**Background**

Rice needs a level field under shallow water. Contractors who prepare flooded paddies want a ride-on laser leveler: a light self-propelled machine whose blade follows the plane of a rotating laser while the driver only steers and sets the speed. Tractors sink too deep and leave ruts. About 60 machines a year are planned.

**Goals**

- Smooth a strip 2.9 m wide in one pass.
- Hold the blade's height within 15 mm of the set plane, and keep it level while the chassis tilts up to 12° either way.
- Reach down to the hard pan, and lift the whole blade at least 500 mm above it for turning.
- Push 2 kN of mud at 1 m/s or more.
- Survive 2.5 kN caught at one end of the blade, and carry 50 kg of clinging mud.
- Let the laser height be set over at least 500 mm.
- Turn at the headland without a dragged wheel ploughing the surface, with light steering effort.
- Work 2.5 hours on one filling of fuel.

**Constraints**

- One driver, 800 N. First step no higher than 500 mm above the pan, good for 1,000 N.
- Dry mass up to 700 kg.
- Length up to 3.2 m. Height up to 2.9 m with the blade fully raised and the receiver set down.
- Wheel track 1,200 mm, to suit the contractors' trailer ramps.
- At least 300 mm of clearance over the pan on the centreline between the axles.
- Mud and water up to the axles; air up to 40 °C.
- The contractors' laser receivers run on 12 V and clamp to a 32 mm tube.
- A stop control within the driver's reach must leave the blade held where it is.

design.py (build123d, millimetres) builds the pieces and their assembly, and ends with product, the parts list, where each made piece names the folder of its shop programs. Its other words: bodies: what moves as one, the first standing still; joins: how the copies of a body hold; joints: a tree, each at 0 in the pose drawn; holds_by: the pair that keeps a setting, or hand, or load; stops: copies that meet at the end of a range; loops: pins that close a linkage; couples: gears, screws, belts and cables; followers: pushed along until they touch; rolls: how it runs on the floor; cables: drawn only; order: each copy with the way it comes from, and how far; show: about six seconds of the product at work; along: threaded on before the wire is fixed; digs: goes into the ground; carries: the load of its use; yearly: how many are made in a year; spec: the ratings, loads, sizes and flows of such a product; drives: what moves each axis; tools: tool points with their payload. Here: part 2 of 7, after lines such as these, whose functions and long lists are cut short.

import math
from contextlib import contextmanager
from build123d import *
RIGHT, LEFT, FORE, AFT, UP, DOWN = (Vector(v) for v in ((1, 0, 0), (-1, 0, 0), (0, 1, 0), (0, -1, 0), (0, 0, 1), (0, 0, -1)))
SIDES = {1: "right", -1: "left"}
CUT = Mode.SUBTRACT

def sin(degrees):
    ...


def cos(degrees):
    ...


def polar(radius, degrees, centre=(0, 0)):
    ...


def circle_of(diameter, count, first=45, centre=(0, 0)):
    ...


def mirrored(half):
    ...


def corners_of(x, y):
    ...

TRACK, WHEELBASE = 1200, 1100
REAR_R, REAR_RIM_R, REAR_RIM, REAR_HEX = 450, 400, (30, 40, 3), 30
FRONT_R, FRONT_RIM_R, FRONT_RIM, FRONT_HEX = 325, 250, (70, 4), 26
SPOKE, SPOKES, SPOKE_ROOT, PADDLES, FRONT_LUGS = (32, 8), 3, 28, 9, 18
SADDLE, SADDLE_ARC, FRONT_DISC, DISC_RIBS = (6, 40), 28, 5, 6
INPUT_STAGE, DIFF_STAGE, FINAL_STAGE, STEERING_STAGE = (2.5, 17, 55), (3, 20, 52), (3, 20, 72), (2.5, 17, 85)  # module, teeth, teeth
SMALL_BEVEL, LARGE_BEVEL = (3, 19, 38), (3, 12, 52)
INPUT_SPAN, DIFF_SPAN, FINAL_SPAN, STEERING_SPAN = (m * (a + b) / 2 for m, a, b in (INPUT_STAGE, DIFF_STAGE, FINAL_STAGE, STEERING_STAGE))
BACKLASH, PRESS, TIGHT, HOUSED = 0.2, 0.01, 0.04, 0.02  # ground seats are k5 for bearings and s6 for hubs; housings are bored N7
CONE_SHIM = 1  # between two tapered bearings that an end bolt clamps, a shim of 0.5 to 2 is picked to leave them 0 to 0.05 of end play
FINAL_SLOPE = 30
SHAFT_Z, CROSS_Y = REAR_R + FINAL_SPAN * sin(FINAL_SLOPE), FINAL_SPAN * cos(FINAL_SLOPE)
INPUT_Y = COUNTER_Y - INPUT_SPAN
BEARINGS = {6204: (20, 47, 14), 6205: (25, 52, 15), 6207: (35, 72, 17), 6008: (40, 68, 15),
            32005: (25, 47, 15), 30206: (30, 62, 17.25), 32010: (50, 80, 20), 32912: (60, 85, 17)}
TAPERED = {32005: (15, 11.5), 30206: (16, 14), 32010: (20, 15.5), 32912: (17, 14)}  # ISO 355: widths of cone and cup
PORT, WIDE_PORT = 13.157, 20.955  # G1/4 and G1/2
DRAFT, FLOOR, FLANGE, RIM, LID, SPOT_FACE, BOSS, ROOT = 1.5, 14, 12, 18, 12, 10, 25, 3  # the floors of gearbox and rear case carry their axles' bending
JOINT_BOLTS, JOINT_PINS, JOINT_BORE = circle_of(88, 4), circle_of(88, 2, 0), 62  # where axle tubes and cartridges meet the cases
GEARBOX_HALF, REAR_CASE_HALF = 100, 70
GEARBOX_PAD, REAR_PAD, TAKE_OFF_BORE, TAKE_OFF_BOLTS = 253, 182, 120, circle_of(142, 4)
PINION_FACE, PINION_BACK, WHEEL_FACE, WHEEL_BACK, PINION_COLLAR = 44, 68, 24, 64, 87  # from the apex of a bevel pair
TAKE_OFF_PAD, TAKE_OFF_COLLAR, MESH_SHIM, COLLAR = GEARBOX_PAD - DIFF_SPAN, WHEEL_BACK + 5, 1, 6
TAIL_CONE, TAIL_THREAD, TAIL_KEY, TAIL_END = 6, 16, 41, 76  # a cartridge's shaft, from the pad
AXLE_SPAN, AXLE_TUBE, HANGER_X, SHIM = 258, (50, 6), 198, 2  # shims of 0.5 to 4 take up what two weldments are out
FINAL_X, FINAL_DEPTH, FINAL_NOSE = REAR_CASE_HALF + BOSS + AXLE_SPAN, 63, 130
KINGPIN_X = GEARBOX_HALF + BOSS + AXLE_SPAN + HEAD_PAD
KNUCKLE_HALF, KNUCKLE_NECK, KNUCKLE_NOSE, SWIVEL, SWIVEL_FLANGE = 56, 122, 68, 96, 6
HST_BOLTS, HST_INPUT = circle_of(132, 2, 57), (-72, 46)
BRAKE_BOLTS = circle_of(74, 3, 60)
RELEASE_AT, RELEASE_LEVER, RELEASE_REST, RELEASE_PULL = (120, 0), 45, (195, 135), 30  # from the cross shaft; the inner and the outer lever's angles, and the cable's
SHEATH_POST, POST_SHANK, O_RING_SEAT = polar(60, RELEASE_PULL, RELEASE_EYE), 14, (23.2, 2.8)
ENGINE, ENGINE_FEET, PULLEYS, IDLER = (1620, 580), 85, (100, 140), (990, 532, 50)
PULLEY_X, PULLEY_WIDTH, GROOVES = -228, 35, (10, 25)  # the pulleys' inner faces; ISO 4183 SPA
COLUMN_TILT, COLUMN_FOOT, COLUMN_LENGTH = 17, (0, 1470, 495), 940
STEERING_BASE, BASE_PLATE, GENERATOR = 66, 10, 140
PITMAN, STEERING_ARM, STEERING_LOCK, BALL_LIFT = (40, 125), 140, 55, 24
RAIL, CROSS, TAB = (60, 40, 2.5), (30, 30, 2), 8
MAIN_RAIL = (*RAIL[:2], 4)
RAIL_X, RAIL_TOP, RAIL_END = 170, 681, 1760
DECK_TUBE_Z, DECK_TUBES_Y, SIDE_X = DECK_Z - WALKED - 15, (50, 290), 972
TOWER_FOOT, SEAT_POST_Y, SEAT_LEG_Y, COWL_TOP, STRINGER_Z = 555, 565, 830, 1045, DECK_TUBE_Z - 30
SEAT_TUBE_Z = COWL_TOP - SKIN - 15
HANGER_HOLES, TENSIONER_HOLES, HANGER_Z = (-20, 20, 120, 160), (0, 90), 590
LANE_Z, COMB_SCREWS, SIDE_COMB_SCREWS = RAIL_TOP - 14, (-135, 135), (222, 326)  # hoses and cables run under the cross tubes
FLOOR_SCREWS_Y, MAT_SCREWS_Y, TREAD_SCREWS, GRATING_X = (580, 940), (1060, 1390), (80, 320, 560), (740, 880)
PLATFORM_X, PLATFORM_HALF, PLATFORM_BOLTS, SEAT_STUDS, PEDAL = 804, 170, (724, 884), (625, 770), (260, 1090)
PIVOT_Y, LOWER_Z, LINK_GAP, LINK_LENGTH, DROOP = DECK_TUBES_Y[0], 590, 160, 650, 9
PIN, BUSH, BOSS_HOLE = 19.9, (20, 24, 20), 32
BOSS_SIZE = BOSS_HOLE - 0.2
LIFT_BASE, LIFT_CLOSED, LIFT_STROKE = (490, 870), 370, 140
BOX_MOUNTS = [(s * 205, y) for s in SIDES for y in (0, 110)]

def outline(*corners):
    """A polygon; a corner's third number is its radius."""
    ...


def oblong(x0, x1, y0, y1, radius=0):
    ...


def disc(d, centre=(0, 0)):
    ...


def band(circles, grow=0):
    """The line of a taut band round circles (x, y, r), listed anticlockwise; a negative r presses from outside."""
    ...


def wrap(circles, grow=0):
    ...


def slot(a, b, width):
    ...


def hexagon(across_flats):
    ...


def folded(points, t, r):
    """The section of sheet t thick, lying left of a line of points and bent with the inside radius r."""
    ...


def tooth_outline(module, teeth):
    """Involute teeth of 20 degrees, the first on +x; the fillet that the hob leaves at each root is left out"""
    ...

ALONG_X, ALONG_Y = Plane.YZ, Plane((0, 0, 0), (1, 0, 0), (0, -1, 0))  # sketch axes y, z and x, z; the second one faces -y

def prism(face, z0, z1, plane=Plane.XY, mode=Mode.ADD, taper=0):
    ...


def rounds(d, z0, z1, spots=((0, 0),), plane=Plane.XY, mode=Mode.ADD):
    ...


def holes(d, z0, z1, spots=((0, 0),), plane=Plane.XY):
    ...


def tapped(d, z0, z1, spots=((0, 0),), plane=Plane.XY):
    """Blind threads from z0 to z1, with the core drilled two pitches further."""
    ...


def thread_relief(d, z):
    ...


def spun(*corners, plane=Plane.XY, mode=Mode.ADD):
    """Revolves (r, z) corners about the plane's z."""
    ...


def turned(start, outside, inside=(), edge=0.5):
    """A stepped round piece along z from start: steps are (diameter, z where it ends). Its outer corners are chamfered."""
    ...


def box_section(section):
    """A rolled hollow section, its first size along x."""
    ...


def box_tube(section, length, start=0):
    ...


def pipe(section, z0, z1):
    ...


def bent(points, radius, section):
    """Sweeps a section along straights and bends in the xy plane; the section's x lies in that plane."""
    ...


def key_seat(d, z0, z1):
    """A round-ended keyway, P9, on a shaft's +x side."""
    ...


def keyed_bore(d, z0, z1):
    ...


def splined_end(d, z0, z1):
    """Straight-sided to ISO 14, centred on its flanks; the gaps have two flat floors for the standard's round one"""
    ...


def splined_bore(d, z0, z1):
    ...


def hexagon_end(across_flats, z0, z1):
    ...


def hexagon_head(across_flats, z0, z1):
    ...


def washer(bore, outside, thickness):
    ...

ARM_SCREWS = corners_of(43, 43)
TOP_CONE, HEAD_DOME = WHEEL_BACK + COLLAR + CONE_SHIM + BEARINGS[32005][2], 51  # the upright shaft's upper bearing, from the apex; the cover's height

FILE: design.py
# ---------------------------------------------------------------- gears and shafts

def keyed_gear(module, teeth, width, bore):
    with BuildPart() as part:
        prism(tooth_outline(module, teeth), 0, width)
        keyed_bore(bore, 0, width)
        bore_chamfers(bore, 0, width)
    return part.part


def bore_chamfers(bore, z0, z1):
    for z, way in ((z0, 1), (z1, -1)):
        spun((0, z), (bore / 2 + 0.5, z), (bore / 2, z + 0.5 * way), (0, z + 0.5 * way), mode=CUT)


def make_input_pinion():
    """Also the steering pinion."""
    return keyed_gear(*INPUT_STAGE[:2], 24, 20)


def make_input_gear():
    return keyed_gear(*INPUT_STAGE[::2], 24, 20)


def make_counter_pinion():
    return keyed_gear(*DIFF_STAGE[:2], 28, 20)


CROWN_CIRCLE = 120
RING_BOLTS, CROWN_BOLTS = circle_of(94, 6, 0), circle_of(CROWN_CIRCLE, 6, 0)


def make_ring_gear():
    with BuildPart() as part:
        prism(tooth_outline(*DIFF_STAGE[::2]), 0, 22)
        holes(70, 0, 22)
        bore_chamfers(70, 0, 22)
        holes(9, 0, 22, RING_BOLTS)
    return part.part


def make_final_pinion():
    return keyed_gear(*FINAL_STAGE[:2], 34, 24)


def make_final_gear():
    with BuildPart() as part:
        prism(tooth_outline(*FINAL_STAGE[::2]), 0, 28)
        rounds(46, 28, 36)
        prism(hexagon(REAR_HEX), 0, 36, mode=CUT)
        holes(48, 0, 28, circle_of(128, 6, 30))
    return part.part


def bevel_teeth(module, teeth, mate, gap_first, drawn=True, toe=0.72, addendum=0.75):
    """The toothed cone of a straight bevel gear whose apex is the origin; gives the z of its toe and its heel."""
    cone, pitch = math.degrees(math.atan2(teeth, mate)), module * teeth / 2

    def heel(height):
        return pitch + height * cos(cone), module * mate / 2 - height * sin(cone)

    r, z = heel(-1.25 * module if drawn else -0.3)
    front, back = toe * heel(-1.25 * module)[1], heel(-1.25 * module)[1]
    spun(*dict.fromkeys([(0, front), (toe * heel(-1.25 * module)[0], front), (toe * r, toe * z), (r, z), heel(-1.25 * module), (0, back)]))
    if drawn:
        spur = pitch / cos(cone)  # the spur gear on the back cone
        base = spur * cos(20)

        def half(height):
            angle = math.acos(min(base / (spur + height), 1))
            return math.degrees((math.pi * module / 4 - 0.25) / spur + 0.0149 - math.tan(angle) + angle) / cos(cone)

        flank = [h * module for h in (-1.5, -0.4, 0, 0.4, addendum)]
        section = [Vector(*polar(heel(h)[0], s * half(h)), heel(h)[1]) for s in (-1, 1) for h in flank[::-s]]
        normal, middle = Vector(sin(cone), 0, cos(cone)), Vector(pitch, 0, module * mate / 2)
        section = [p * (0.995 * middle.dot(normal) / p.dot(normal)) for p in section]
        tooth = Solid.make_loft([Wire.make_polygon([p * k for p in section]) for k in (toe + 0.015, 1)], ruled=True)
        add([tooth.rotate(Axis.Z, (k + gap_first / 2) * 360 / teeth) for k in range(teeth)])
    return front, back


SMALL_SET = "straight bevel gear set, reducer 19:38, module 3, equal addenda, case-hardened, bores ground H6"
REAR_SET = "crown and pinion bevel set, reducer 12:52, module 3, bolted crown"
FRONT_SET = "crown and pinion bevel set, reducer 12:52, module 3, hexagon hub"
SMALL_TOE, UPPER_APEX = 0.75, SHAFT_Z - FRONT_R  # at its toe the small pinion keeps 5.7 of rim over the keyway
PINION_KEY, WHEEL_KEY, JOINT_KEY = 20, 36, 32  # lengths: for a bevel pinion, a bevel wheel (88 MPa at 92 N m) and a universal joint


def make_bevel_pinion():
    with BuildPart() as part:
        _, heel = bevel_teeth(*SMALL_BEVEL, gap_first=False, toe=SMALL_TOE, addendum=1)
        turned(heel, [(40, PINION_BACK)])
        keyed_bore(20, 0, PINION_BACK)
    return part.part


def make_bevel_wheel():
    module, pinion, wheel = SMALL_BEVEL
    with BuildPart() as part:
        _, heel = bevel_teeth(module, wheel, pinion, gap_first=True, toe=SMALL_TOE, addendum=1)
        turned(heel, [(100, heel + 4), (40, WHEEL_BACK)])
        holes(40, 0, WHEEL_FACE)
        keyed_bore(25, 0, WHEEL_BACK)
    return part.part


def pinion_head(drawn):
    _, heel = bevel_teeth(*LARGE_BEVEL, gap_first=False, drawn=drawn)
    turned(heel - 1, [(26, PINION_COLLAR - 6), (32, PINION_COLLAR - MESH_SHIM)])


def cartridge_shaft(start, head, pad):
    """Behind its head: the seat of both cones, the thread of their nut, and the end for seal and universal joint."""
    turned(start, [*head, (25 + PRESS, pad + TAIL_CONE), (25, pad + TAIL_THREAD), (20 + PRESS, pad + TAIL_END)])
    thread_relief(25, pad + TAIL_CONE - 2)
    key_seat(20, pad + TAIL_KEY, pad + TAIL_KEY + JOINT_KEY)


def make_rear_pinion_shaft():
    """At rated torque its nose bearing carries 7.7 kN, of 27 kN dynamic and 32 kN static."""
    with BuildPart() as part:
        pinion_head(drawn=True)
        cartridge_shaft(PINION_COLLAR - 3, [], REAR_PAD)
    return part.part


def make_rear_crown():
    module, pinion, wheel = LARGE_BEVEL
    with BuildPart() as part:
        _, heel = bevel_teeth(module, wheel, pinion, gap_first=True)
        turned(heel, [(150, 34)])
        holes(90.05, 0, 34)
        holes(8, 23, 34, CROWN_BOLTS)
    return part.part


UPRIGHT_END = UPPER_APEX + TOP_CONE - 0.5


def make_upright_pinion_shaft():
    """Its end bolt clamps both cones, the spacer, the bevel wheel, a collar and the shim that sets the play."""
    with BuildPart() as part:
        pinion_head(drawn=False)
        turned(PINION_COLLAR - 3, [(25 + PRESS, UPRIGHT_END)])
        key_seat(25, UPPER_APEX + WHEEL_FACE + 2, UPPER_APEX + WHEEL_FACE + 2 + WHEEL_KEY)
        holes(8, UPRIGHT_END - 16, UPRIGHT_END)
    return part.part


def make_front_crown():
    module, pinion, wheel = LARGE_BEVEL
    with BuildPart() as part:
        _, heel = bevel_teeth(module, wheel, pinion, gap_first=True, drawn=False)
        turned(heel, [(150, 28), (48, 42), (40, KNUCKLE_HALF)])
        holes(46, 0, 18)
        prism(hexagon(FRONT_HEX), 0, KNUCKLE_HALF, mode=CUT)
    return part.part


DIFFERENTIAL = "self-locking bevel differential gearbox with preloaded friction plates, 400 N m, hubs splined ISO 14 6 x 26 x 30"
SIDE_GEAR_X, HUB_LENGTH, CLUTCH_HUB = 40, 28, (10, 55)
SIDE_GEAR_HUB = (SIDE_GEAR_X, SIDE_GEAR_X + HUB_LENGTH)


def make_differential_case():
    with BuildPart() as part:
        turned(-GEARBOX_HALF - 15, [(40, -GEARBOX_HALF), (48, -70), (84, 56), (110, 70), (69.97, 92), (48, GEARBOX_HALF), (40, GEARBOX_HALF + 15)])
        for s in SIDES:
            holes(40.4, s * (SIDE_GEAR_X - 0.2), s * (SIDE_GEAR_X + HUB_LENGTH + 0.2))
            holes(32, s * SIDE_GEAR_X, s * 130)
        holes(8, 56, 70, RING_BOLTS)
    return part.part


def make_differential_side_gear():
    with BuildPart() as part:
        turned(0, [(40, HUB_LENGTH)])
        splined_bore(30, 0, HUB_LENGTH)
    return part.part


SIDE_CLUTCHES = "twin multi-plate side clutch unit, spring applied, 2 x 350 N m, hubs splined ISO 14 6 x 26 x 30"
BALL_RAMP = "ball-ramp clutch release, 6 kN, 0.15 mm a degree, bore 48, with two thrust bearings, retaining ring and return spring"
# Ring and plate spread between a pack's 4.5 kN of springs and the clutch's neck, so that no thrust reaches the case. At lock 24 of cable turn the spindle 30 degrees and the ring 17,
# which lifts 2.6: 0.2 is free play, 0.4 the cable's give and 2 open the plates. The ring's fork takes 580 N, the cable 700 N.
RAMP_X, RAMP_FORK, LEVER_HEAD = (54, 63, 69), (73, 81, 36), 20  # where ring and plate begin and end; the fork's root, tip and width
LEVERS_X = (RAMP_X[1] - 2.3 - TAB, REAR_CASE_HALF + BOSS + 6.3)
RELEASE_NOSE = Vector(polar(RELEASE_LEVER, RELEASE_REST[0], RELEASE_AT))
RAMP_REST = math.degrees(math.atan2(RELEASE_NOSE.Y, RELEASE_NOSE.X))


def make_side_clutches():
    half, drum = REAR_CASE_HALF, RAMP_X[0] - 0.2
    with BuildPart() as part:
        turned(-half - 15, [(40, -half), (48, -drum), (90, 34), (140, 44), (90, drum), (48, half), (40, half + 15)])
        for s in SIDES:
            splined_bore(30, *sorted((s * (CLUTCH_HUB[0] - 2), s * CLUTCH_HUB[1])))
            holes(32, s * CLUTCH_HUB[1], s * 130)
        holes(9, 34, 44, circle_of(CROWN_CIRCLE, 6, -FINAL_SLOPE))
    return part.part


def make_ramp_plate():
    """Its eye hangs on the release spindle, which keeps it from turning. Balls, thrust bearings and retaining ring are left out"""
    ring_x, start, end = RAMP_X
    with BuildPart() as part:
        turned(ring_x, [(60, start), (90, end), (56, REAR_CASE_HALF - 0.2)], edge=0.3)
        prism(wrap([(0, 0, 30), (*RELEASE_AT, 17)]), start, end)
        holes(48.1, ring_x, REAR_CASE_HALF)
        prism(slot(*[(RELEASE_AT[0] + x, 0) for x in (-1, 1)], 20.05), start, end, mode=CUT)
    return part.part


def make_ramp_ring():
    start, end, (root, tip, width) = RAMP_X[0], RAMP_X[1] - 0.1, RAMP_FORK
    with BuildPart() as part:
        turned(start, [(90, end)])
        prism(oblong(0, tip, -width / 2, width / 2, 4), start, end - 1)
        prism(slot((root, 0), (tip, 0), LEVER_HEAD + 0.4), start, end, mode=CUT)
        holes(60.1, start, end)
    return part.part


SPINDLE_HEX, O_RING_X = 15, REAR_CASE_HALF + BOSS - O_RING_SEAT[1] / 2


def make_release_spindle():
    inner, outer = LEVERS_X[0] + TAB, LEVERS_X[1]
    start, end = LEVERS_X[0] + 0.5, outer + TAB - 0.5
    with BuildPart() as part:
        turned(start, [(17, inner), (26, inner + 2), (19.95, outer), (17, end)])
        hexagon_end(SPINDLE_HEX, start, inner)
        hexagon_end(SPINDLE_HEX, outer, end)
        tapped(8, start, start + 16)
        tapped(8, end, end - 16)
    return part.part


def make_release_lever():
    """Inside the case its head lies in the ramp ring's fork; outside it holds the cable."""
    head = (RELEASE_LEVER, 0)
    with BuildPart() as part:
        rounds(32, 0, TAB)
        rounds(LEVER_HEAD, 0, TAB, [head])
        prism(wrap([(0, 0, 12), (*head, 5)]), 0, TAB)
        prism(hexagon(SPINDLE_HEX + 0.1), 0, TAB, mode=CUT)
        holes(8, 0, TAB, [head])
    return part.part


ANCHOR_WIRE = TAB + 7.5  # from a cable anchor's head to its wire
WIRE_X = LEVERS_X[1] + ANCHOR_WIRE


def make_sheath_post():
    """Pressed into the rear case's boss; the cable's adjuster is screwed into its cross hole."""
    face = REAR_CASE_HALF + BOSS
    with BuildPart() as part:
        turned(face - 22, [(POST_SHANK + TIGHT, face), (20, WIRE_X + 10)])
        holes(8, -10, 10, [(0, WIRE_X)], ALONG_X)
    return part.part


BRAKE = "wet disc brake 150 N m, hub splined ISO 14 6 x 16 x 20, ball ramp, cable lever with return spring and sheath stop"
BRAKE_NECK, BRAKE_LEVER, BRAKE_REST, BRAKE_PULL = 72, 52, 142, 45  # the lever's length and angle, and the cable's angle: square to it at half stroke
BRAKE_EYE, BRAKE_WIRE = polar(BRAKE_LEVER, BRAKE_REST), BRAKE_NECK + 3.2
BRAKE_STOP = Plane((*polar(64, BRAKE_PULL, BRAKE_EYE), BRAKE_WIRE), UP, polar(1, BRAKE_PULL))


def make_brake_housing():
    with BuildPart() as part:
        turned(0, [(92, 25), (56, 42), (32, BRAKE_NECK)], [(60, 23), (0, BRAKE_NECK)], 1)
        prism(slot((0, 0), polar(58, BRAKE_PULL, BRAKE_EYE), 16), BRAKE_NECK - 14, BRAKE_NECK - 2)
        prism(oblong(-12, 8, -8, 8, 3), -12, 0, BRAKE_STOP)
        holes(8, -12, 0, plane=BRAKE_STOP)
        holes(9, 0, 25, BRAKE_BOLTS)
        holes(46.2, 26, 36)
        holes(18.1, 36, BRAKE_NECK)
    return part.part


def make_brake_lever():
    with BuildPart() as part:
        turned(26.1, [(46, 35.9), (18, BRAKE_WIRE)])
        prism(wrap([(0, 0, 14), (*BRAKE_EYE, 7)]), BRAKE_WIRE - 3, BRAKE_WIRE + 3)
    return part.part


def make_brake_discs():
    with BuildPart() as part:
        turned(1, [(59, 22)])
        splined_bore(20, 0, 23)
    return part.part


HST = "hydrostatic gearbox: variable piston pump and hydraulic motor 10 cm3, 0 to 1:1, 33 N m, with neutral-return lever, towing valve, charge port with 0.5 MPa relief, and case drain"
HST_PUMP, HST_DEPTH, HST_SHOULDER = (HST_INPUT[0], -HST_INPUT[1]), 95, -PULLEY_X - GEARBOX_HALF - BOSS
HST_LEVERS, HST_CABLES, HST_ABUTMENT = (58, 70), 12, -42  # the swash lever, and the lever that forces it back to neutral
HST_PORT_FACE, HST_PORTS = Plane((HST_PUMP[0] - 58, HST_PUMP[1], 0), UP, LEFT), [(25, 0), (62, 0)]  # charge, case drain


def make_hst_housing():
    bolts = [(x, -y) for x, y in HST_BOLTS]
    with BuildPart() as part:
        prism(wrap([(0, 0, 50), (*HST_PUMP, 50)]), 0, HST_DEPTH)
        fillet(part.edges().group_by(Axis.Z)[-1], 8)
        prism(slot(*bolts, 30), 0, 14)
        rounds(JOINT_BORE - 0.05, -6, 0)
        prism(slot(*HST_PORTS, 28), -16, 0, HST_PORT_FACE)
        holes(PORT, -12, 0, HST_PORTS, HST_PORT_FACE)
        rounds(16, 45, HST_LEVERS[1] + 4, [(0, 50)], ALONG_X)
        for x in HST_LEVERS:
            prism(wrap([(0, 50, 12), (0, HST_CABLES, 6)]), x - 2, x + 2, ALONG_X)
        prism(oblong(24, HST_LEVERS[1] + 8, HST_ABUTMENT, HST_ABUTMENT + 4), 4, 2 * HST_CABLES - 4)
        holes(7.5, -HST_ABUTMENT - 4, -HST_ABUTMENT, [(x, HST_CABLES) for x in HST_LEVERS], ALONG_Y)
        holes(11, 0, 14, bolts)
        holes(86, 30, 80, [(0, 0), HST_PUMP])
        holes(26.2, -6, 30)
        holes(26.2, 80, HST_DEPTH, [HST_PUMP])
    return part.part


def make_hst_motor_shaft():
    with BuildPart() as part:
        turned(-52.5, [(20, -29), (26, 30.2), (84, 79.8)])
        holes(8, -52.5, -36)
        key_seat(20, -50, -32)
    return part.part


def make_hst_pump_shaft():
    end = HST_SHOULDER + PULLEY_WIDTH - 0.5
    with BuildPart() as part:
        turned(30.2, [(84, 79.8), (26, HST_SHOULDER), (20, end)])
        holes(8, end - 16, end)
        key_seat(20, HST_SHOULDER + 4, HST_SHOULDER + 29)
    return part.part


OIL_COOLER = "air-blast oil cooler 190 x 190, 45 W/K at 5 L/min, G1/4, 0.2 MPa bypass, guarded fan IP68 12 V 4 A with a 50 C thermostat and a 7.5 A fuse"
COOLER, COOLER_AT, COOLER_FAN = (190, 56), (185, 808), (150, 50)  # side and depth of its core; y and z; its fan's diameter and depth
COOLER_BOLTS, COOLER_GRIP, COOLER_PORTS = corners_of(82, 68), 46, [(y, COOLER[1] / 2) for y in (-35, 45)]  # in, out


def make_oil_cooler():
    """The fan draws from z = 0, where the core lies on its bracket; its blades are left out"""
    half, core = COOLER[0] / 2, COOLER[1]
    d, top = COOLER_FAN[0], core + COOLER_FAN[1]
    with BuildPart() as part:
        prism(oblong(-half, half, -half, half, 6), 0, core)
        pipe((d + 8, 4), core, top)
        rounds(64, core + 8, top)
        for guard in range(80, d, 16):
            pipe((guard, 2), top - 3, top)
        for angle in (45, 135):
            prism(oblong(-d / 2 - 2, d / 2 + 2, -3, 3).rotate(Axis.Z, angle), top - 6, top)
        for k in range(-6, 7):
            prism(oblong(-68, 68, 11 * k - 3.5, 11 * k + 3.5), 0, core, mode=CUT)
        holes(9, 0, core, COOLER_BOLTS)
        holes(20, COOLER_GRIP, core, COOLER_BOLTS)
        holes(PORT, half - 12, half, COOLER_PORTS, ALONG_X)
    return part.part


def make_cooler_bracket():
    """Under the deck and clear of the mud, between the right tower post and its stringer; sketched in y and z from the cooler's middle."""
    half = COOLER[0] / 2
    with BuildPart() as part:
        prism(oblong(PIVOT_Y + RAIL[0] / 2 - COOLER_AT[0], half, 8 - half, STRINGER_Z + 5 - COOLER_AT[1], 4), 0, 3)
        holes(COOLER_FAN[0], 0, 3)
        holes(9, 0, 3, COOLER_BOLTS)
    return part.part


COUNTER_KEYS, SIDE_KEY = [(-93, 18), (PINION_FACE + 2, PINION_KEY), (69.5, 25)], (24, FINAL_X + 29.5, 25)
BRAKE_HUB = (126, 147)
FINAL_JOINT = FINAL_X + FINAL_DEPTH


def make_countershaft():
    """With three quarters of them bearing, its spline's flanks take 90 MPa at the brake's 150 N m, and 36 when the wheels skid."""
    with BuildPart() as part:
        turned(-GEARBOX_HALF - 14, [(20 + PRESS, 3 - GEARBOX_HALF), (20 + TIGHT, -72), (26, PINION_FACE), (20 + TIGHT, GEARBOX_HALF - 3), (20 + PRESS, GEARBOX_HALF + 14), (19.95, BRAKE_HUB[1])])
        splined_end(20, *BRAKE_HUB)
        for z, length in COUNTER_KEYS:
            key_seat(20, z, z + length)
    return part.part


def make_take_off_shaft():
    """z = 0 is the bevel pair's apex."""
    with BuildPart() as part:
        cartridge_shaft(WHEEL_FACE, [(25 + TIGHT, WHEEL_BACK), (32, TAKE_OFF_COLLAR - MESH_SHIM)], TAKE_OFF_PAD)
        key_seat(25, WHEEL_FACE + 2, WHEEL_FACE + 2 + WHEEL_KEY)
    return part.part


def make_half_shaft():
    heel = KINGPIN_X - PINION_BACK
    with BuildPart() as part:
        turned(SIDE_GEAR_HUB[0], [(30, heel - 21), (25 + PRESS, heel), (20 + TIGHT, KINGPIN_X - PINION_FACE)])
        splined_end(30, *SIDE_GEAR_HUB)
        key_seat(20, heel + 2, heel + 2 + PINION_KEY)
    return part.part


def make_side_shaft():
    """With three quarters of them bearing, its spline's flanks take 62 MPa at the clutch's 350 N m."""
    d, z, length = SIDE_KEY
    with BuildPart() as part:
        turned(CLUTCH_HUB[0], [(30, FINAL_X - 7), (25 + PRESS, FINAL_X + 24.5), (24 + TIGHT, FINAL_JOINT - 4.5), (20 + PRESS, FINAL_JOINT + 14)])
        splined_end(30, *CLUTCH_HUB)
        key_seat(d, z, z + length)
    return part.part


def wheel_shaft(across_flats, d, collar, stations):
    """Hexagon, bearing seats, seal collar, hexagon; an M12 end bolt with thread lock clamps each side."""
    start, journal, shoulder, hub, end = stations
    with BuildPart() as part:
        turned(start, [(d - 0.6, journal), (d + PRESS, shoulder), (collar, hub), (d - 0.6, end)])
        hexagon_end(across_flats, start, journal)
        hexagon_end(across_flats, hub, end)
        tapped(12, start, start + 24)
        tapped(12, end, end - 24)
    return part.part


REAR_HUB, FRONT_HUB = 70, (-8, 42)  # the front hub stands outboard of its disc, which leaves the room to the bearings
FRONT_OFFSET = TRACK / 2 - KINGPIN_X


def make_rear_wheel_shaft():
    return wheel_shaft(REAR_HEX, 35, 45, (FINAL_JOINT - 35.5, FINAL_JOINT, FINAL_JOINT + FINAL_NOSE - 14, (TRACK - REAR_HUB) / 2, (TRACK + REAR_HUB) / 2 - 0.5))


def make_stub_axle():
    return wheel_shaft(FRONT_HEX, 30, 40, (18.5, KNUCKLE_HALF, KNUCKLE_HALF + KNUCKLE_NOSE - 12, FRONT_OFFSET + FRONT_HUB[0], FRONT_OFFSET + FRONT_HUB[1] - 0.5))


def spacer(bore, outside, length):
    with BuildPart() as part:
        turned(0, [(outside, length)], [(bore + 0.2, length)], 0.3)
    return part.part


def make_thrust_spacer():
    return spacer(20, 28, 4)


def make_pinion_spacer():
    return spacer(25, 32, 17)


def make_pinion_collar():
    return spacer(25, 32, COLLAR)


UPRIGHT_SPACER = (32, 3)


def make_upright_spacer():
    with BuildPart() as part:
        pipe(UPRIGHT_SPACER, PINION_COLLAR + TAPERED[32005][0], UPPER_APEX + WHEEL_FACE)
    return part.part


def make_stub_spacer():
    return spacer(30, 38, KNUCKLE_NOSE - 12 - 2 * TAPERED[30206][0] - CONE_SHIM)


def make_wheel_shaft_spacer():
    return spacer(35, 44, FINAL_NOSE - 14 - 2 * BEARINGS[6207][2])


JOINT, JOINT_DEPTH = (40, 108), 38
JOINT_SCREWS = [(0, 12), (0, JOINT[1] - 12)]
PROP_ENDS = (CROSS_Y + REAR_PAD + 39, WHEELBASE - GEARBOX_PAD - 39)
PROP_START = JOINT[1] - JOINT_DEPTH + 1
PROP_LENGTH = PROP_ENDS[1] - PROP_ENDS[0] - 2 * PROP_START
PROP_KEYS = (3, PROP_LENGTH - 3 - JOINT_KEY)


def make_universal_joint():
    """Takes up what the welded frame puts the two axles out of line; drawn straight and in one piece"""
    d, length = JOINT
    with BuildPart() as part:
        turned(0, [(d, 26), *[(d + (6, 12)[k % 2], 34 + 8 * k) for k in range(7)], (d, length)], edge=1)
        keyed_bore(20, 0, JOINT_DEPTH)
        keyed_bore(20, length - JOINT_DEPTH, length)
        holes(20.05, 0, JOINT_DEPTH)
        holes(20.05, length - JOINT_DEPTH, length)
        holes(8, -d, 0, JOINT_SCREWS, ALONG_X)
    return part.part


def make_propeller_bar():
    with BuildPart() as part:
        turned(0, [(20, PROP_LENGTH)])
        for z in PROP_KEYS:
            key_seat(20, z, z + JOINT_KEY)
    return part.part


# ---------------------------------------------------------------- engine and belt

ENGINE_NAME = "twin-cylinder petrol engine 12 kW at 3600 r/min, with starter, battery ignition, 12 V 15 A charging, fuel pump, shielded muffler and header, and a pump drive on the flywheel end"
MOUNT, ENGINE_FOOT = (50, 30), 10
FOOT_Z, PUMP_PAD, EXHAUST_PORT = RAIL_TOP + MOUNT[1] - ENGINE[1], ALONG_X.offset(152), (20, 78, 250)
GEAR_PUMP = "triple gear pump 1.6 + 1 + 1 cm3, 4000 r/min, tang drive, one inlet, a relief valve to each section: 7, 10 and 10 MPa"
PUMP_BOLTS, PUMP_LENGTH, PUMP_SIDE, TANG = [(-45, 0), (45, 0)], 160, ALONG_X.rotated((0, 0, 180)).offset(32), (5, -22, -12)
PUMP_PORTS = [(0, 68 + 36 * k) for k in range(3)]  # steering, lift, roll


def make_engine():
    """The crankshaft lies along x."""
    with BuildPart() as part:
        prism(oblong(-115, 115, -85, 135, 35), -140, 110, ALONG_X)  # crankcase
        rounds(240, 110, 144, [(0, 25)], ALONG_X)  # fan housing
        prism(oblong(-100, 80, -55, 55, 25), 135, 275)
        for k in range(8):
            prism(oblong(-115, 84, -72, 72, 30), 150 + 15 * k, 155 + 15 * k)  # cooling fins
        prism(oblong(-108, 84, -62, 62, 22), 275, 310)  # rocker cover
        prism(oblong(-62, 62, -32, 32, 12), -20, 0, PUMP_PAD)
        rounds(44, -EXHAUST_PORT[1], -50, [EXHAUST_PORT[::2]], ALONG_Y)
        rounds(76, -110, 60, [(-88, 255)], ALONG_X)  # air cleaner
        rounds(64, -130, -10, [(95, 155)], ALONG_X)  # starter
        for y in (-ENGINE_FEET, ENGINE_FEET):
            prism(slot((-RAIL_X, y), (RAIL_X, y), 40), FOOT_Z, FOOT_Z + ENGINE_FOOT)
        holes(11, FOOT_Z, FOOT_Z + ENGINE_FOOT, corners_of(RAIL_X, ENGINE_FEET))
        holes(8, -16, 0, PUMP_BOLTS, PUMP_PAD)
        holes(50.1, -8, 0, plane=PUMP_PAD)
        holes(35.2, -140, PUMP_PAD.origin.X, plane=ALONG_X)
        holes(70.4, -100, 0, plane=ALONG_X)
    return part.part


def exhaust_header():
    x, y, z = EXHAUST_PORT
    with BuildPart() as part:
        bent([(y, z), (140, z), (140, -10)], 45, disc(30))
    return ALONG_X.offset(x) * part.part


def make_muffler():
    with BuildPart() as part:
        rounds(90, -130, 130, [(165, -20)], ALONG_X)
        fillet(part.edges().filter_by(GeomType.CIRCLE), 8)
        add(exhaust_header())
        prism(oblong(-90, -50, 115, 130), -24, -16)  # stay
        rounds(28, -80, -20, [(90, 165)])
        holes(24, -80, -20, [(90, 165)])
    return part.part


def make_crankshaft():
    """The pulley's end is +z; a slot in the flywheel's end turns the pump."""
    nose, end = -PUMP_PAD.origin.X - TANG[2] + 1, PULLEY_WIDTH - PULLEY_X - 0.5
    with BuildPart() as part:
        turned(nose, [(35, 0.2), (70, 99.8), (35, -PULLEY_X), (25, end)])
        holes(8, end - 16, end)
        key_seat(25, 4 - PULLEY_X, 29 - PULLEY_X)
        prism(oblong(-18, 18, *both(-TANG[0] / 2 - 0.02)), nose, nose + 10, mode=CUT)
    return part.part


def make_engine_mount():
    """The rubber between its plates is drawn as one with them"""
    d, height = MOUNT
    with BuildPart() as part:
        turned(0, [(d, 3), (d - 4, height - 3), (d, height)])
        holes(10, 0, 12)
        holes(10, height - 12, height)
    return part.part


def make_gear_pump():
    with BuildPart() as part:
        prism(slot(*PUMP_BOLTS, 26), 0, 8)
        prism(oblong(-32, 32, -26, 26, 10), 0, PUMP_LENGTH)
        rounds(50, -6, 0)
        holes(9, 0, 8, PUMP_BOLTS)
        holes(12.1, -6, 50)
        holes(24.1, 50, 140)
        holes(PORT, -14, 0, PUMP_PORTS, PUMP_SIDE)
        holes(WIDE_PORT, PUMP_LENGTH - 14, PUMP_LENGTH)
    return part.part


def make_pump_shaft():
    width, tip, root = TANG
    with BuildPart() as part:
        turned(root, [(12, 50.1), (24, 139.9)])
        prism(oblong(-4.5, 4.5, -width / 2, width / 2), tip, root)
    return part.part


def pulley(datum, bore):
    top = datum / 2 + 2.8
    with BuildPart() as part:
        turned(0, [(2 * top, PULLEY_WIDTH)])
        for z in GROOVES:
            spun((top, z - 6.35), (top, z + 6.35), (top - 14, z + 1.8), (top - 14, z - 1.8), mode=CUT)
        keyed_bore(bore, 0, PULLEY_WIDTH)
    return part.part


def make_engine_pulley():
    return pulley(PULLEYS[0], 25)


def make_hst_pulley():
    return pulley(PULLEYS[1], 20)


HST_PULLEY = (INPUT_Y + HST_INPUT[0], SHAFT_Z + HST_INPUT[1])


def make_v_belt():
    """A matched pair carries 13 kW, for the 8.4 kW that the hydrostatic unit takes; sketched in y and z."""
    back = band([(*HST_PULLEY, PULLEYS[1] / 2 + 2.8), (*IDLER[:2], -IDLER[2]), (*ENGINE, PULLEYS[0] / 2 + 2.8)])
    run = back.edges().filter_by(GeomType.LINE).sort_by(SortBy.LENGTH)[-1]
    inward = UP.cross(run.tangent_at(0))
    inward *= -math.copysign(1, inward.Y)
    with BuildPart() as part:
        sweep(Plane(run.position_at(0), inward, run.tangent_at(0)) * outline((0, -6.35), (10, -3.1), (10, 3.1), (0, 6.35)), back)
    return part.part


TENSIONER, TENSIONER_Y, TENSIONER_PIVOT = "belt tensioner with torsion spring, arm and ball-bearing roller", 950, (92, 32)
ROLLER_X, ROLLER_WIDTH = PULLEY_X + 3, PULLEY_WIDTH + 6


def make_tensioner_arm():
    """z = 0 lies on the frame's tab; x is forward from the first bolt, y downward."""
    roller, near = (IDLER[0] - TENSIONER_Y, HANGER_Z - IDLER[1]), -ROLLER_X - HANGER_X
    with BuildPart() as part:
        prism(wrap([*[(y, 0, 14) for y in TENSIONER_HOLES], (*TENSIONER_PIVOT, 15)]), 0, TAB)
        rounds(28, 0, near - 2, [TENSIONER_PIVOT])
        prism(wrap([(*TENSIONER_PIVOT, 14), (*roller, 11)]), near - 8, near - 2)
        rounds(24, near - 2, near - 0.2, [roller])
        rounds(17, near - 2, near + ROLLER_WIDTH + 3, [roller])
        rounds(24, near + ROLLER_WIDTH + 0.2, near + ROLLER_WIDTH + 3, [roller])
        holes(13, 0, TAB, [(y, 0) for y in TENSIONER_HOLES])
    return part.part


def make_tensioner_roller():
    return washer(17.1, 2 * IDLER[2], ROLLER_WIDTH)


GUARD_Y, GUARD_X, GUARD_FOOT, GUARD_TOP = (745, 1690), (-276, -208), 477, RAIL_TOP - 6
GUARD_SCREWS = [(y, RAIL_TOP - 23) for y in (775, 915, 1300, 1620)]


def guard_length(y0, y1):
    """Two lengths cover the belts from end to end, and meet round the front axle's tube"""
    outside, inside = GUARD_X
    with BuildPart() as part:
        prism(folded([(outside + 50, GUARD_FOOT), (outside, GUARD_FOOT), (outside, GUARD_TOP), (inside, GUARD_TOP)], 2, 3), -y1, -y0, ALONG_Y)
        holes(AXLE_TUBE[0] + 6, outside - 2, outside, [(WHEELBASE, SHAFT_Z)], ALONG_X)
        holes(9, outside - 2, outside, [spot for spot in GUARD_SCREWS if y0 < spot[0] < y1], ALONG_X)
    return part.part


def make_belt_guard():
    return guard_length(WHEELBASE + 1, GUARD_Y[1])


def make_pulley_guard():
    return guard_length(GUARD_Y[0], WHEELBASE - 1)


def make_guard_end():
    with BuildPart() as part:
        prism(oblong(GUARD_X[0] - 2, GUARD_X[1], GUARD_FOOT - 2, GUARD_TOP + 2, 5), 0, 2)
    return part.part


def make_guard_post():
    """Stands on the rail's side; z = 0 is the guard's face"""
    with BuildPart() as part:
        turned(GUARD_X[0] + RAIL_X + RAIL[1] / 2, [(18, 0)])
        tapped(8, 0, -14)
    return part.part


# ---------------------------------------------------------------- steering

GENERATOR_NAME = "steering torque generator: hydraulic motor with rotary servo valve, 40 N m at 7 MPa"
GENERATOR_BOLTS, COLUMN_BOLTS, SECTOR_BOLTS, STOP_R = [(-54, 0), (54, 0)], circle_of(58, 4), [(-26, 20), (26, 20)], 66
GENERATOR_PORTS, COLUMN_TUBE = [(0, 45), (0, 95)], (36, 2.5)
COLUMN_SEAT = 32
COLUMN_BASE, COLUMN_TOP = STEERING_BASE + GENERATOR, COLUMN_LENGTH - 50
# From 25 degrees of the sector on, a nose of the cam pushes the lever on the inside of the turn, which pulls 24 of cable at lock
# and opens that side's clutch. Spots are measured from the sector's axis
CAM_Z, CAM_NOSE, CAM_HEX, SECTOR_BOSS = STEERING_BASE + 16, 56, 17, (6.5, STEERING_BASE + 15.7)
TRIP_PIVOT, TRIP_TIP, TRIP_THROW, TRIP_CABLE_Z, BRIDGE_Y = (112, 40), 24, 15.8, CAM_Z + TAB - ANCHOR_WIRE, -20
PAN_Y, PAN_FLOOR, PAN_SCREWS, APRON_FOOT = (-5, 157), -24, [(40, 104), (130, 104)], 14


def make_steering_base():
    """The top of its web is z = 0, with the steering pinion's axis at the origin"""
    half = RAIL_X - RAIL[1] / 2
    with BuildPart() as part:
        prism(folded([(-half, 130), (-half, -BASE_PLATE), (half, -BASE_PLATE), (half, 130)], BASE_PLATE, 15), -45, 160, ALONG_Y)
        holes(50, -BASE_PLATE, 0)
        holes(11, -BASE_PLATE, 0, GENERATOR_BOLTS)
        holes(36.4, -BASE_PLATE, 0, [(0, -STEERING_SPAN)])
        holes(28.4, -BASE_PLATE, 0, [(0, STOP_R - STEERING_SPAN)])
        holes(8, -half, half, [(y - STEERING_SPAN, z - STEERING_BASE) for y, z in PAN_SCREWS], ALONG_X)
    return part.part


def make_lock_post():
    """Its tip stands in the sector's slot and ends the steering"""
    with BuildPart() as part:
        turned(-6, [(14, 7), (28, STEERING_BASE)])
    return part.part

def make_sector_boss():
    return boss(36, BUSH[1], SECTOR_BOSS[1] - SECTOR_BOSS[0])


def sector_plate(wheel):
    """Its teeth face +x; the slot's ends are the lock stops"""
    reach = STEERING_LOCK + 13
    with BuildPart() as part:
        prism(wheel, 0, 12)
        prism(outline((-30, -30, 20), polar(150, -reach), (150, -150), (150, 150), polar(150, reach), (-30, 30, 20)), 0, 12, mode=Mode.INTERSECT)
        with BuildSketch() as stop:
            SlotArc(Edge.make_three_point_arc(*[polar(STOP_R, a) for a in (-STEERING_LOCK, 0, STEERING_LOCK)]), 14.6)
        extrude(stop.sketch, 12, dir=UP, mode=CUT)
        holes(20, 0, 12)
        holes(10.5, 0, 12, [(y, x) for x, y in SECTOR_BOLTS])
    return part.part


SECTOR_TIP = STEERING_STAGE[0] * (STEERING_STAGE[2] + 2)


def make_sector():
    return sector_plate(tooth_outline(*STEERING_STAGE[::2]))


def make_pitman_arm():
    balls = [(-PITMAN[0], -PITMAN[1]), (PITMAN[0], -PITMAN[1])]
    with BuildPart() as part:
        prism(wrap([(*SECTOR_BOLTS[1], 14), (*SECTOR_BOLTS[0], 14), (*balls[0], 16), (*balls[1], 16)]), 0, 10)
        holes(20.2, 0, 10)
        holes(10, 0, 10, SECTOR_BOLTS)
        holes(10.1, 0, 10, balls)
    return part.part


def make_sector_shaft():
    top = CAM_Z + TAB - 0.5
    with BuildPart() as part:
        turned(-20, [(19.94, CAM_Z), (19.3, top)])
        hexagon_end(CAM_HEX, CAM_Z, top)
        tapped(8, top, top - 16)
    return part.part


def make_clutch_cam():
    with BuildPart() as part:
        for x in both(CAM_NOSE):
            prism(wrap([(0, 0, 17), (x, 0, 8)]), 0, TAB)
        bore = hexagon(CAM_HEX + 0.1)
        prism(bore.fillet_2d(0.5, bore.vertices()), 0, TAB, mode=CUT)
    return part.part


def make_trip_lever():
    """The right one, from its pivot. The cable's spring keeps its heel against the base's flange; its flank is hardened where the cam slides."""
    tip, heel = (TRIP_TIP - TRIP_PIVOT[0], 0), (RAIL_INSIDE - BASE_PLATE - TRIP_PIVOT[0] - 8, -45)
    with BuildPart() as part:
        rounds(30, 0, TAB)
        for end in (tip, heel):
            prism(slot((0, 0), end, 16), 0, TAB)
        holes(14, 0, TAB)
        holes(8, 0, TAB, [tip])
    return part.part


def make_trip_post():
    top = CAM_Z + TAB + 0.4
    with BuildPart() as part:
        turned(STEERING_BASE, [(20, CAM_Z), (13.85, top)])
        tapped(8, top, top - 15)
    return part.part


def make_cable_bridge():
    with BuildPart() as part:
        prism(outline(*mirrored([(TRIP_TIP + 12, STEERING_BASE), (TRIP_TIP + 12, CAM_Z - 1, 4)])), 0, TAB)
        holes(8, 0, TAB, [(x, TRIP_CABLE_Z) for x in both(TRIP_TIP)])
    return part.part


def make_cable_adjuster():
    with BuildPart() as part:
        turned(-12, [(8, 22)])
        for z in (0, 14):
            hexagon_head(10, z, z + 5)
        holes(5.2, -12, 22)
    return part.part


def make_cable_anchor():
    """z = 0 lies on the lever."""
    wire = -ANCHOR_WIRE
    with BuildPart() as part:
        turned(wire - 5, [(8, 0), (12, 3)])
        holes(2.5, -4, 4, [(0, wire)], ALONG_Y)
    return part.part


def make_steering_pan():
    """With its front and two aprons it keeps the mud off sector, pinion and lock slot, which are packed with grease"""
    top = PAN_SCREWS[0][1] + 12
    with BuildPart() as part:
        prism(folded(mirrored([(RAIL_INSIDE, top), (RAIL_INSIDE, PAN_FLOOR)]), 2, 3), -PAN_Y[1], -PAN_Y[0], ALONG_Y)
        holes(9, -RAIL_X, RAIL_X, PAN_SCREWS, ALONG_X)
    return part.part


def make_pan_front():
    with BuildPart() as part:
        prism(outline(*mirrored([(RAIL_INSIDE + 2, PAN_FLOOR - 2, 5), (RAIL_INSIDE + 2, STEERING_BASE - BASE_PLATE - 1, 2)])), 0, 2)
    return part.part


def make_pan_apron():
    """Hangs from the base to just above the sector."""
    with BuildPart() as part:
        prism(oblong(19, RAIL_INSIDE - 2, APRON_FOOT, STEERING_BASE - BASE_PLATE, 1), 0, 3)
    return part.part


def make_generator_body():
    with BuildPart() as part:
        prism(oblong(-38, 38, -38, 38, 16), 0, GENERATOR)
        prism(slot(*GENERATOR_BOLTS, 28), 0, 12)
        rounds(49.5, -5, 0)
        holes(11, 0, 12, GENERATOR_BOLTS)
        holes(26.2, -5, GENERATOR)
        holes(40.2, 9.8, GENERATOR - 9.8)
        holes(38, GENERATOR - 8, GENERATOR)
        holes(8, GENERATOR - 14, GENERATOR, COLUMN_BOLTS)
        holes(PORT, 26, 38, GENERATOR_PORTS, ALONG_X)
    return part.part


def make_generator_shaft():
    with BuildPart() as part:
        turned(-11.5, [(20, 12), (26, STEERING_BASE + 10), (40, COLUMN_BASE - 10)])
        holes(8, -11.5, 5)
        key_seat(20, -9, 9)
        keyed_bore(20, COLUMN_BASE - 40, COLUMN_BASE)
    return part.part


def make_column_flange():
    with BuildPart() as part:
        prism(oblong(-38, 38, -38, 38, 16), 0, 5)
        holes(22, 0, 5)
        holes(9, 0, 5, COLUMN_BOLTS)
    return part.part


def make_column_tube():
    with BuildPart() as part:
        pipe(COLUMN_TUBE, COLUMN_BASE + 5, COLUMN_TOP)
        holes(COLUMN_SEAT, COLUMN_TOP - 28, COLUMN_TOP)
    return part.part


def make_column_bush():
    with BuildPart() as part:
        turned(-25, [(COLUMN_SEAT + 0.1, 0), (COLUMN_TUBE[0], 4)], [(20.3, 4)])
    return part.part


COLUMN_KEYS, COLUMN_PIN = (COLUMN_BASE - 36, COLUMN_TOP + 10), COLUMN_BASE - 3.5


def make_column_shaft():
    """A spring pin under the column's flange keeps it in when the driver pulls on the wheel."""
    top = COLUMN_TOP + 35
    with BuildPart() as part:
        turned(COLUMN_BASE - 40, [(20, top)])
        holes(5, -10, 10, [(0, COLUMN_PIN)], ALONG_X)
        for z in COLUMN_KEYS:
            key_seat(20, z, z + 18)
        tapped(8, top, top - 14)
    return part.part


def make_steering_wheel():
    """z = 0 is the hub's underside."""
    with BuildPart() as part:
        spun((0, 0), (26, 0), (42, 40, 6), (42, 50, 4), (0, 50))
        with Locations((0, 0, 52)):
            Torus(166, 14)
        for angle in (10, 170, 270):
            prism(outline((20, 22), (166, 44), (166, 58), (20, 42)), -13, 13, ALONG_Y.rotated((0, 0, angle)))
        keyed_bore(20, 0, 30)
        holes(9, 30, 50)
        holes(26, 35, 50)
    return part.part


def make_column_boot():
    with BuildPart() as part:
        spun((44, 0), (47, 0), (47, 60), (40, 130), (46, 150), (46, 175, 8), (0.47 * COLUMN_TUBE[0], 180), (0.47 * COLUMN_TUBE[0], 168), (43, 168), (43, 151), (37, 130), (44, 60))
    return part.part


def make_steering_arm():
    corners = [(*spot, 16) for spot in ARM_SCREWS]
    with BuildPart() as part:
        prism(wrap([corners[0], (0, STEERING_ARM, 16), *corners[1:]]), 0, 10)
        holes(SWIVEL + 0.4, 0, 10)
        holes(9, 0, 10, ARM_SCREWS)
        holes(10.1, 0, 10, [(0, STEERING_ARM)])
    return part.part


ROD_END, TIE_ROD = "rod end M12 male, bore 10, with misalignment sleeves, 30 degrees", 420


def make_rod_end_eye():
    with BuildPart() as part:
        turned(-5, [(36, 5)], edge=1)
        rounds(10, 10, 22, plane=ALONG_X)
        rounds(12, 22, 66, plane=ALONG_X)
        Sphere(13.04, mode=CUT)
    return part.part


def make_rod_end_ball():
    with BuildPart() as part:
        Sphere(13)
        turned(-BALL_LIFT, [(18, 4 - BALL_LIFT), (14, BALL_LIFT - 4), (18, BALL_LIFT)])
        holes(10.1, -BALL_LIFT, BALL_LIFT)
    return part.part


def make_tie_rod():
    with BuildPart() as part:
        turned(-TIE_ROD / 2, [(18, TIE_ROD / 2)])
        for s in SIDES:
            tapped(12, s * TIE_ROD / 2, s * (TIE_ROD / 2 - 30))
    return part.part


# ---------------------------------------------------------------- wheels; each lies in its xy plane

def make_rear_rim():
    with BuildPart() as part:
        revolve(ALONG_Y * Pos(REAR_RIM_R) * box_section(REAR_RIM), Axis.Z)
    return part.part


def make_front_rim():
    width, t = FRONT_RIM
    with BuildPart() as part:
        pipe((2 * FRONT_RIM_R, t), -width / 2, width / 2)
    return part.part


def make_rear_hub():
    with BuildPart() as part:
        turned(-REAR_HUB / 2, [(70, REAR_HUB / 2)], edge=2)
        prism(hexagon(REAR_HEX), -REAR_HUB / 2, REAR_HUB / 2, mode=CUT)
        for k in range(SPOKES):
            holes(SPOKE[0] + 0.5, SPOKE_ROOT, 40, plane=ALONG_X.rotated((0, 0, 360 * k / SPOKES)))
    return part.part


SADDLE_R = REAR_RIM_R - (REAR_RIM[0] + SADDLE[0]) / 2


def make_spoke():
    """The welder bevels its outer end, welds it through to the saddle and grinds the toes"""
    with BuildPart() as part:
        pipe(SPOKE, SPOKE_ROOT, SADDLE_R - SADDLE[0] / 2 - 0.35)
    return part.part


def make_spoke_saddle():
    """Welded along both corners of the rim, it leads a spoke's load into the side walls: 95 MPa there under 2.3 kN and 700 N m"""
    thickness, width = SADDLE
    with BuildPart() as part:
        revolve((ALONG_Y * Pos(SADDLE_R) * oblong(*both(-thickness / 2), *both(-width / 2))).rotate(Axis.Z, -SADDLE_ARC / 2), Axis.Z, SADDLE_ARC)
    return part.part


def make_spoke_gusset():
    """A three-pointed star with hollow sides."""
    tips = [[Vector(220, s * 10).rotate(Axis.Z, 360 * k / SPOKES) for s in (-1, 1)] for k in range(SPOKES)]
    with BuildPart() as part:
        with BuildSketch():
            with BuildLine():
                for k, (a, b) in enumerate(tips):
                    Line(a, b)
                    ThreePointArc(b, polar(78, 360 * (k + 0.5) / SPOKES), tips[(k + 1) % SPOKES][0])
            make_face()
            Circle(35.2, mode=CUT)
        extrude(amount=3)
    return part.part


def lug(r0, r1, half0, half1, angle, lean=0):
    """A lug's outline from radius r0 to the tread at r1."""
    tread = math.degrees(half1 / r1)
    foot = [Vector(r0, lean + s * half0).rotate(Axis.Z, angle) for s in (-1, 1)]
    tip = [Vector(polar(r1, angle + s * tread)) for s in (-1, 0, 1)]
    return Face(Wire([Edge.make_line(foot[0], tip[0]), Edge.make_three_point_arc(*tip), Edge.make_line(tip[2], foot[1]), Edge.make_line(foot[1], foot[0])]))


def make_rear_tyre():
    """Rubber cured round the rim, with three small lugs between two paddles."""
    half, foot, crown = REAR_RIM[1] / 2, REAR_RIM_R - 10, REAR_RIM_R + REAR_RIM[0] / 2
    with BuildPart() as part:
        spun((foot, -half - 3), (crown, -half - 5), (crown + 13, -16), (crown + 13, 16), (crown, half + 5), (foot, half + 3))
        for k in range(4 * PADDLES):
            angle = 360 * k / (4 * PADDLES) - 2.5
            if k % 4 == 2:
                prism(lug(foot + 1, REAR_R, 11, 7, angle, lean=-30), -62, 62)
            else:
                prism(lug(crown, REAR_R, 14.5, 8, angle), -22, 22)  # slim enough to cure
        revolve(ALONG_Y * Pos(REAR_RIM_R) * Face(box_section(REAR_RIM).outer_wire()), Axis.Z, mode=CUT)
    return part.part


FRONT_BOSS, DISC_R = 60, FRONT_RIM_R - FRONT_RIM[1] - 0.2


def make_front_hub():
    with BuildPart() as part:
        turned(FRONT_HUB[0], [(70, -FRONT_DISC / 2), (FRONT_BOSS, FRONT_HUB[1])], edge=1)
        prism(hexagon(FRONT_HEX), *FRONT_HUB, mode=CUT)
    return part.part


def make_front_disc():
    with BuildPart() as part:
        rounds(2 * DISC_R, 0, FRONT_DISC)
        holes(FRONT_BOSS + 0.4, 0, FRONT_DISC)
        holes(120, 0, FRONT_DISC, circle_of(310, DISC_RIBS, 0))
    return part.part


def make_disc_rib():
    """From hub to rim between two of the disc's holes, against side loads: 650 N on the tread gives 80 MPa at the hub; y = 0 lies on the disc"""
    hub = FRONT_BOSS / 2
    with BuildPart() as part:
        prism(outline((hub + 6, 0), (DISC_R - 6, 0), (DISC_R, 6), (DISC_R, 20), (hub, 34), (hub, 6)), 0, FRONT_DISC)
    return part.part


def make_front_tyre():
    half = FRONT_RIM[0] / 2
    with BuildPart() as part:
        spun((FRONT_RIM_R, -half), (FRONT_RIM_R + 18, -half - 8), (300, -34), (300, 34), (FRONT_RIM_R + 18, half + 8), (FRONT_RIM_R, half))
        for k in range(FRONT_LUGS):
            prism(lug(278, FRONT_R, 24, 13, 360 * k / FRONT_LUGS), -46, 46)
        pockets = [outline(*mirrored([(foot, FRONT_RIM_R + 11), (tip, top)])).rotate(Axis.Z, 360 * (k + offset) / FRONT_LUGS - 90)
                   for k in range(FRONT_LUGS) for offset, foot, tip, top in ((0, 17, 5, 312), (0.5, 18, 26, 288))]
        add([Solid.extrude(face.moved(Location((0, 0, 4 * s))), (0, 0, 45 * s)) for face in pockets for s in SIDES], mode=CUT)  # cored out
    return part.part


# ---------------------------------------------------------------- frame; tubes lie along z

PILOT = 4  # for the tapping screws
RAIL_START, RAIL_INSIDE = PIVOT_Y + RAIL[0] / 2, RAIL_X - RAIL[1] / 2
FUEL_Y, FUEL, BATTERY, STRAP_FOOT = 700, (126, 97, 268), (97, 63, 176), 16  # half width, half length and height of each
BATTERY_AT = (-RAIL_X - RAIL[1] / 2 - BATTERY[0] - 35, 378, RAIL_TOP - 52)


SLEEVE = 14


def frame_tube(section, z0, z1, pilots=(), through=(), side_pilots=()):
    """Pilots pierce the +x wall, side pilots both y walls; through holes are (diameter, z), along x."""
    with BuildPart() as part:
        box_tube(section, z1 - z0, z0)
        if pilots:
            holes(PILOT, 0, section[0], [(0, z) for z in pilots], ALONG_X)
        if side_pilots:
            holes(PILOT, -section[1], section[1], [(0, z) for z in side_pilots], ALONG_Y)
        for d, z in through:
            holes(d, -section[0], section[0], [(0, z)], ALONG_X)
    return part.part


def boss(outside, bore, length):
    with BuildPart() as part:
        turned(-length / 2, [(outside, length / 2)], [(bore, length / 2)])
    return part.part


def both(*sizes):
    return [s * size for size in sizes for s in SIDES]


def make_main_rail():
    """When 2.5 kN catch the blade's end, its rear end takes about 255 MPa"""
    return frame_tube(MAIN_RAIL, RAIL_START, RAIL_END, through=[(16, ENGINE[0] + y) for y in both(ENGINE_FEET)])


def make_rail_sleeve():
    """Keeps an engine bolt from crushing the rail"""
    return boss(15.8, 11, RAIL[0])


def make_tube_sleeve():
    """The same for the bolts through the 30 mm tubes; its welds are dressed flush"""
    return boss(SLEEVE - 0.2, 9, CROSS[0])


def make_tower_post():
    with BuildPart() as part:
        box_tube(RAIL, DECK_TUBE_Z - 15 - TOWER_FOOT, TOWER_FOOT)
        holes(BOSS_HOLE, -30, 30, [(0, LOWER_Z), (0, LOWER_Z + LINK_GAP)], ALONG_Y)
    return part.part


def make_tower_boss():
    return boss(BOSS_SIZE, 20, 48)


def make_seat_post():
    return frame_tube(RAIL, RAIL_TOP, SEAT_TUBE_Z - 15)


def make_cylinder_beam():
    return frame_tube(RAIL, -RAIL_INSIDE, RAIL_INSIDE)


def make_cylinder_lug():
    reach = SEAT_POST_Y - RAIL[0] / 2 - LIFT_BASE[0]
    with BuildPart() as part:
        prism(outline((-22, -20, 18), (reach, -20), (reach, 20), (-22, 20, 18)), 0, TAB)
        holes(20, 0, TAB)
    return part.part


def make_stringer():
    return frame_tube(CROSS, RAIL_START, SEAT_POST_Y - RAIL[0] / 2)


COVER_FIXINGS = (790, 920)


def make_seat_leg():
    return frame_tube(CROSS, RAIL_TOP, SEAT_TUBE_Z - 15, COVER_FIXINGS)


def make_seat_tube():
    return frame_tube(CROSS, 470, SEAT_LEG_Y - 4, through=[(SLEEVE, y) for y in SEAT_STUDS])


DECK_SCREWS = [(s * x, DECK_TUBES_Y[1]) for s in SIDES for x in TREAD_SCREWS] + [(x, DECK_TUBES_Y[0]) for x in both(TREAD_SCREWS[2])]


def make_rear_deck_tube():
    return frame_tube(CROSS, 30 - SIDE_X, SIDE_X - 30, both(TREAD_SCREWS[2]), [(SLEEVE, x) for x in both(*PLATFORM_BOLTS)])


def make_front_deck_tube():
    return frame_tube(CROSS, 30 - SIDE_X, SIDE_X - 30, both(*TREAD_SCREWS), [(SLEEVE, x) for x in both(*PLATFORM_BOLTS)])


BOX_ARM = (DECK_TUBES_Y[0] + 15, DECK_TUBES_Y[1] - 15)


def make_box_bearer():
    return frame_tube(CROSS, -15, DECK_TUBES_Y[0] - 15, through=[(SLEEVE, BOX_MOUNTS[0][1])])


def make_deck_bearer():
    return frame_tube(CROSS, *BOX_ARM, through=[(SLEEVE, BOX_MOUNTS[1][1])])


def make_deck_arm():
    """Under the deck's front edge, where the driver steps up"""
    return frame_tube(CROSS, DECK_TUBES_Y[1] + 15, 434)


def make_step_tube():
    return frame_tube(CROSS, -SIDE_X, SIDE_X, both(*GRATING_X), side_pilots=COMB_SCREWS + SIDE_COMB_SCREWS)
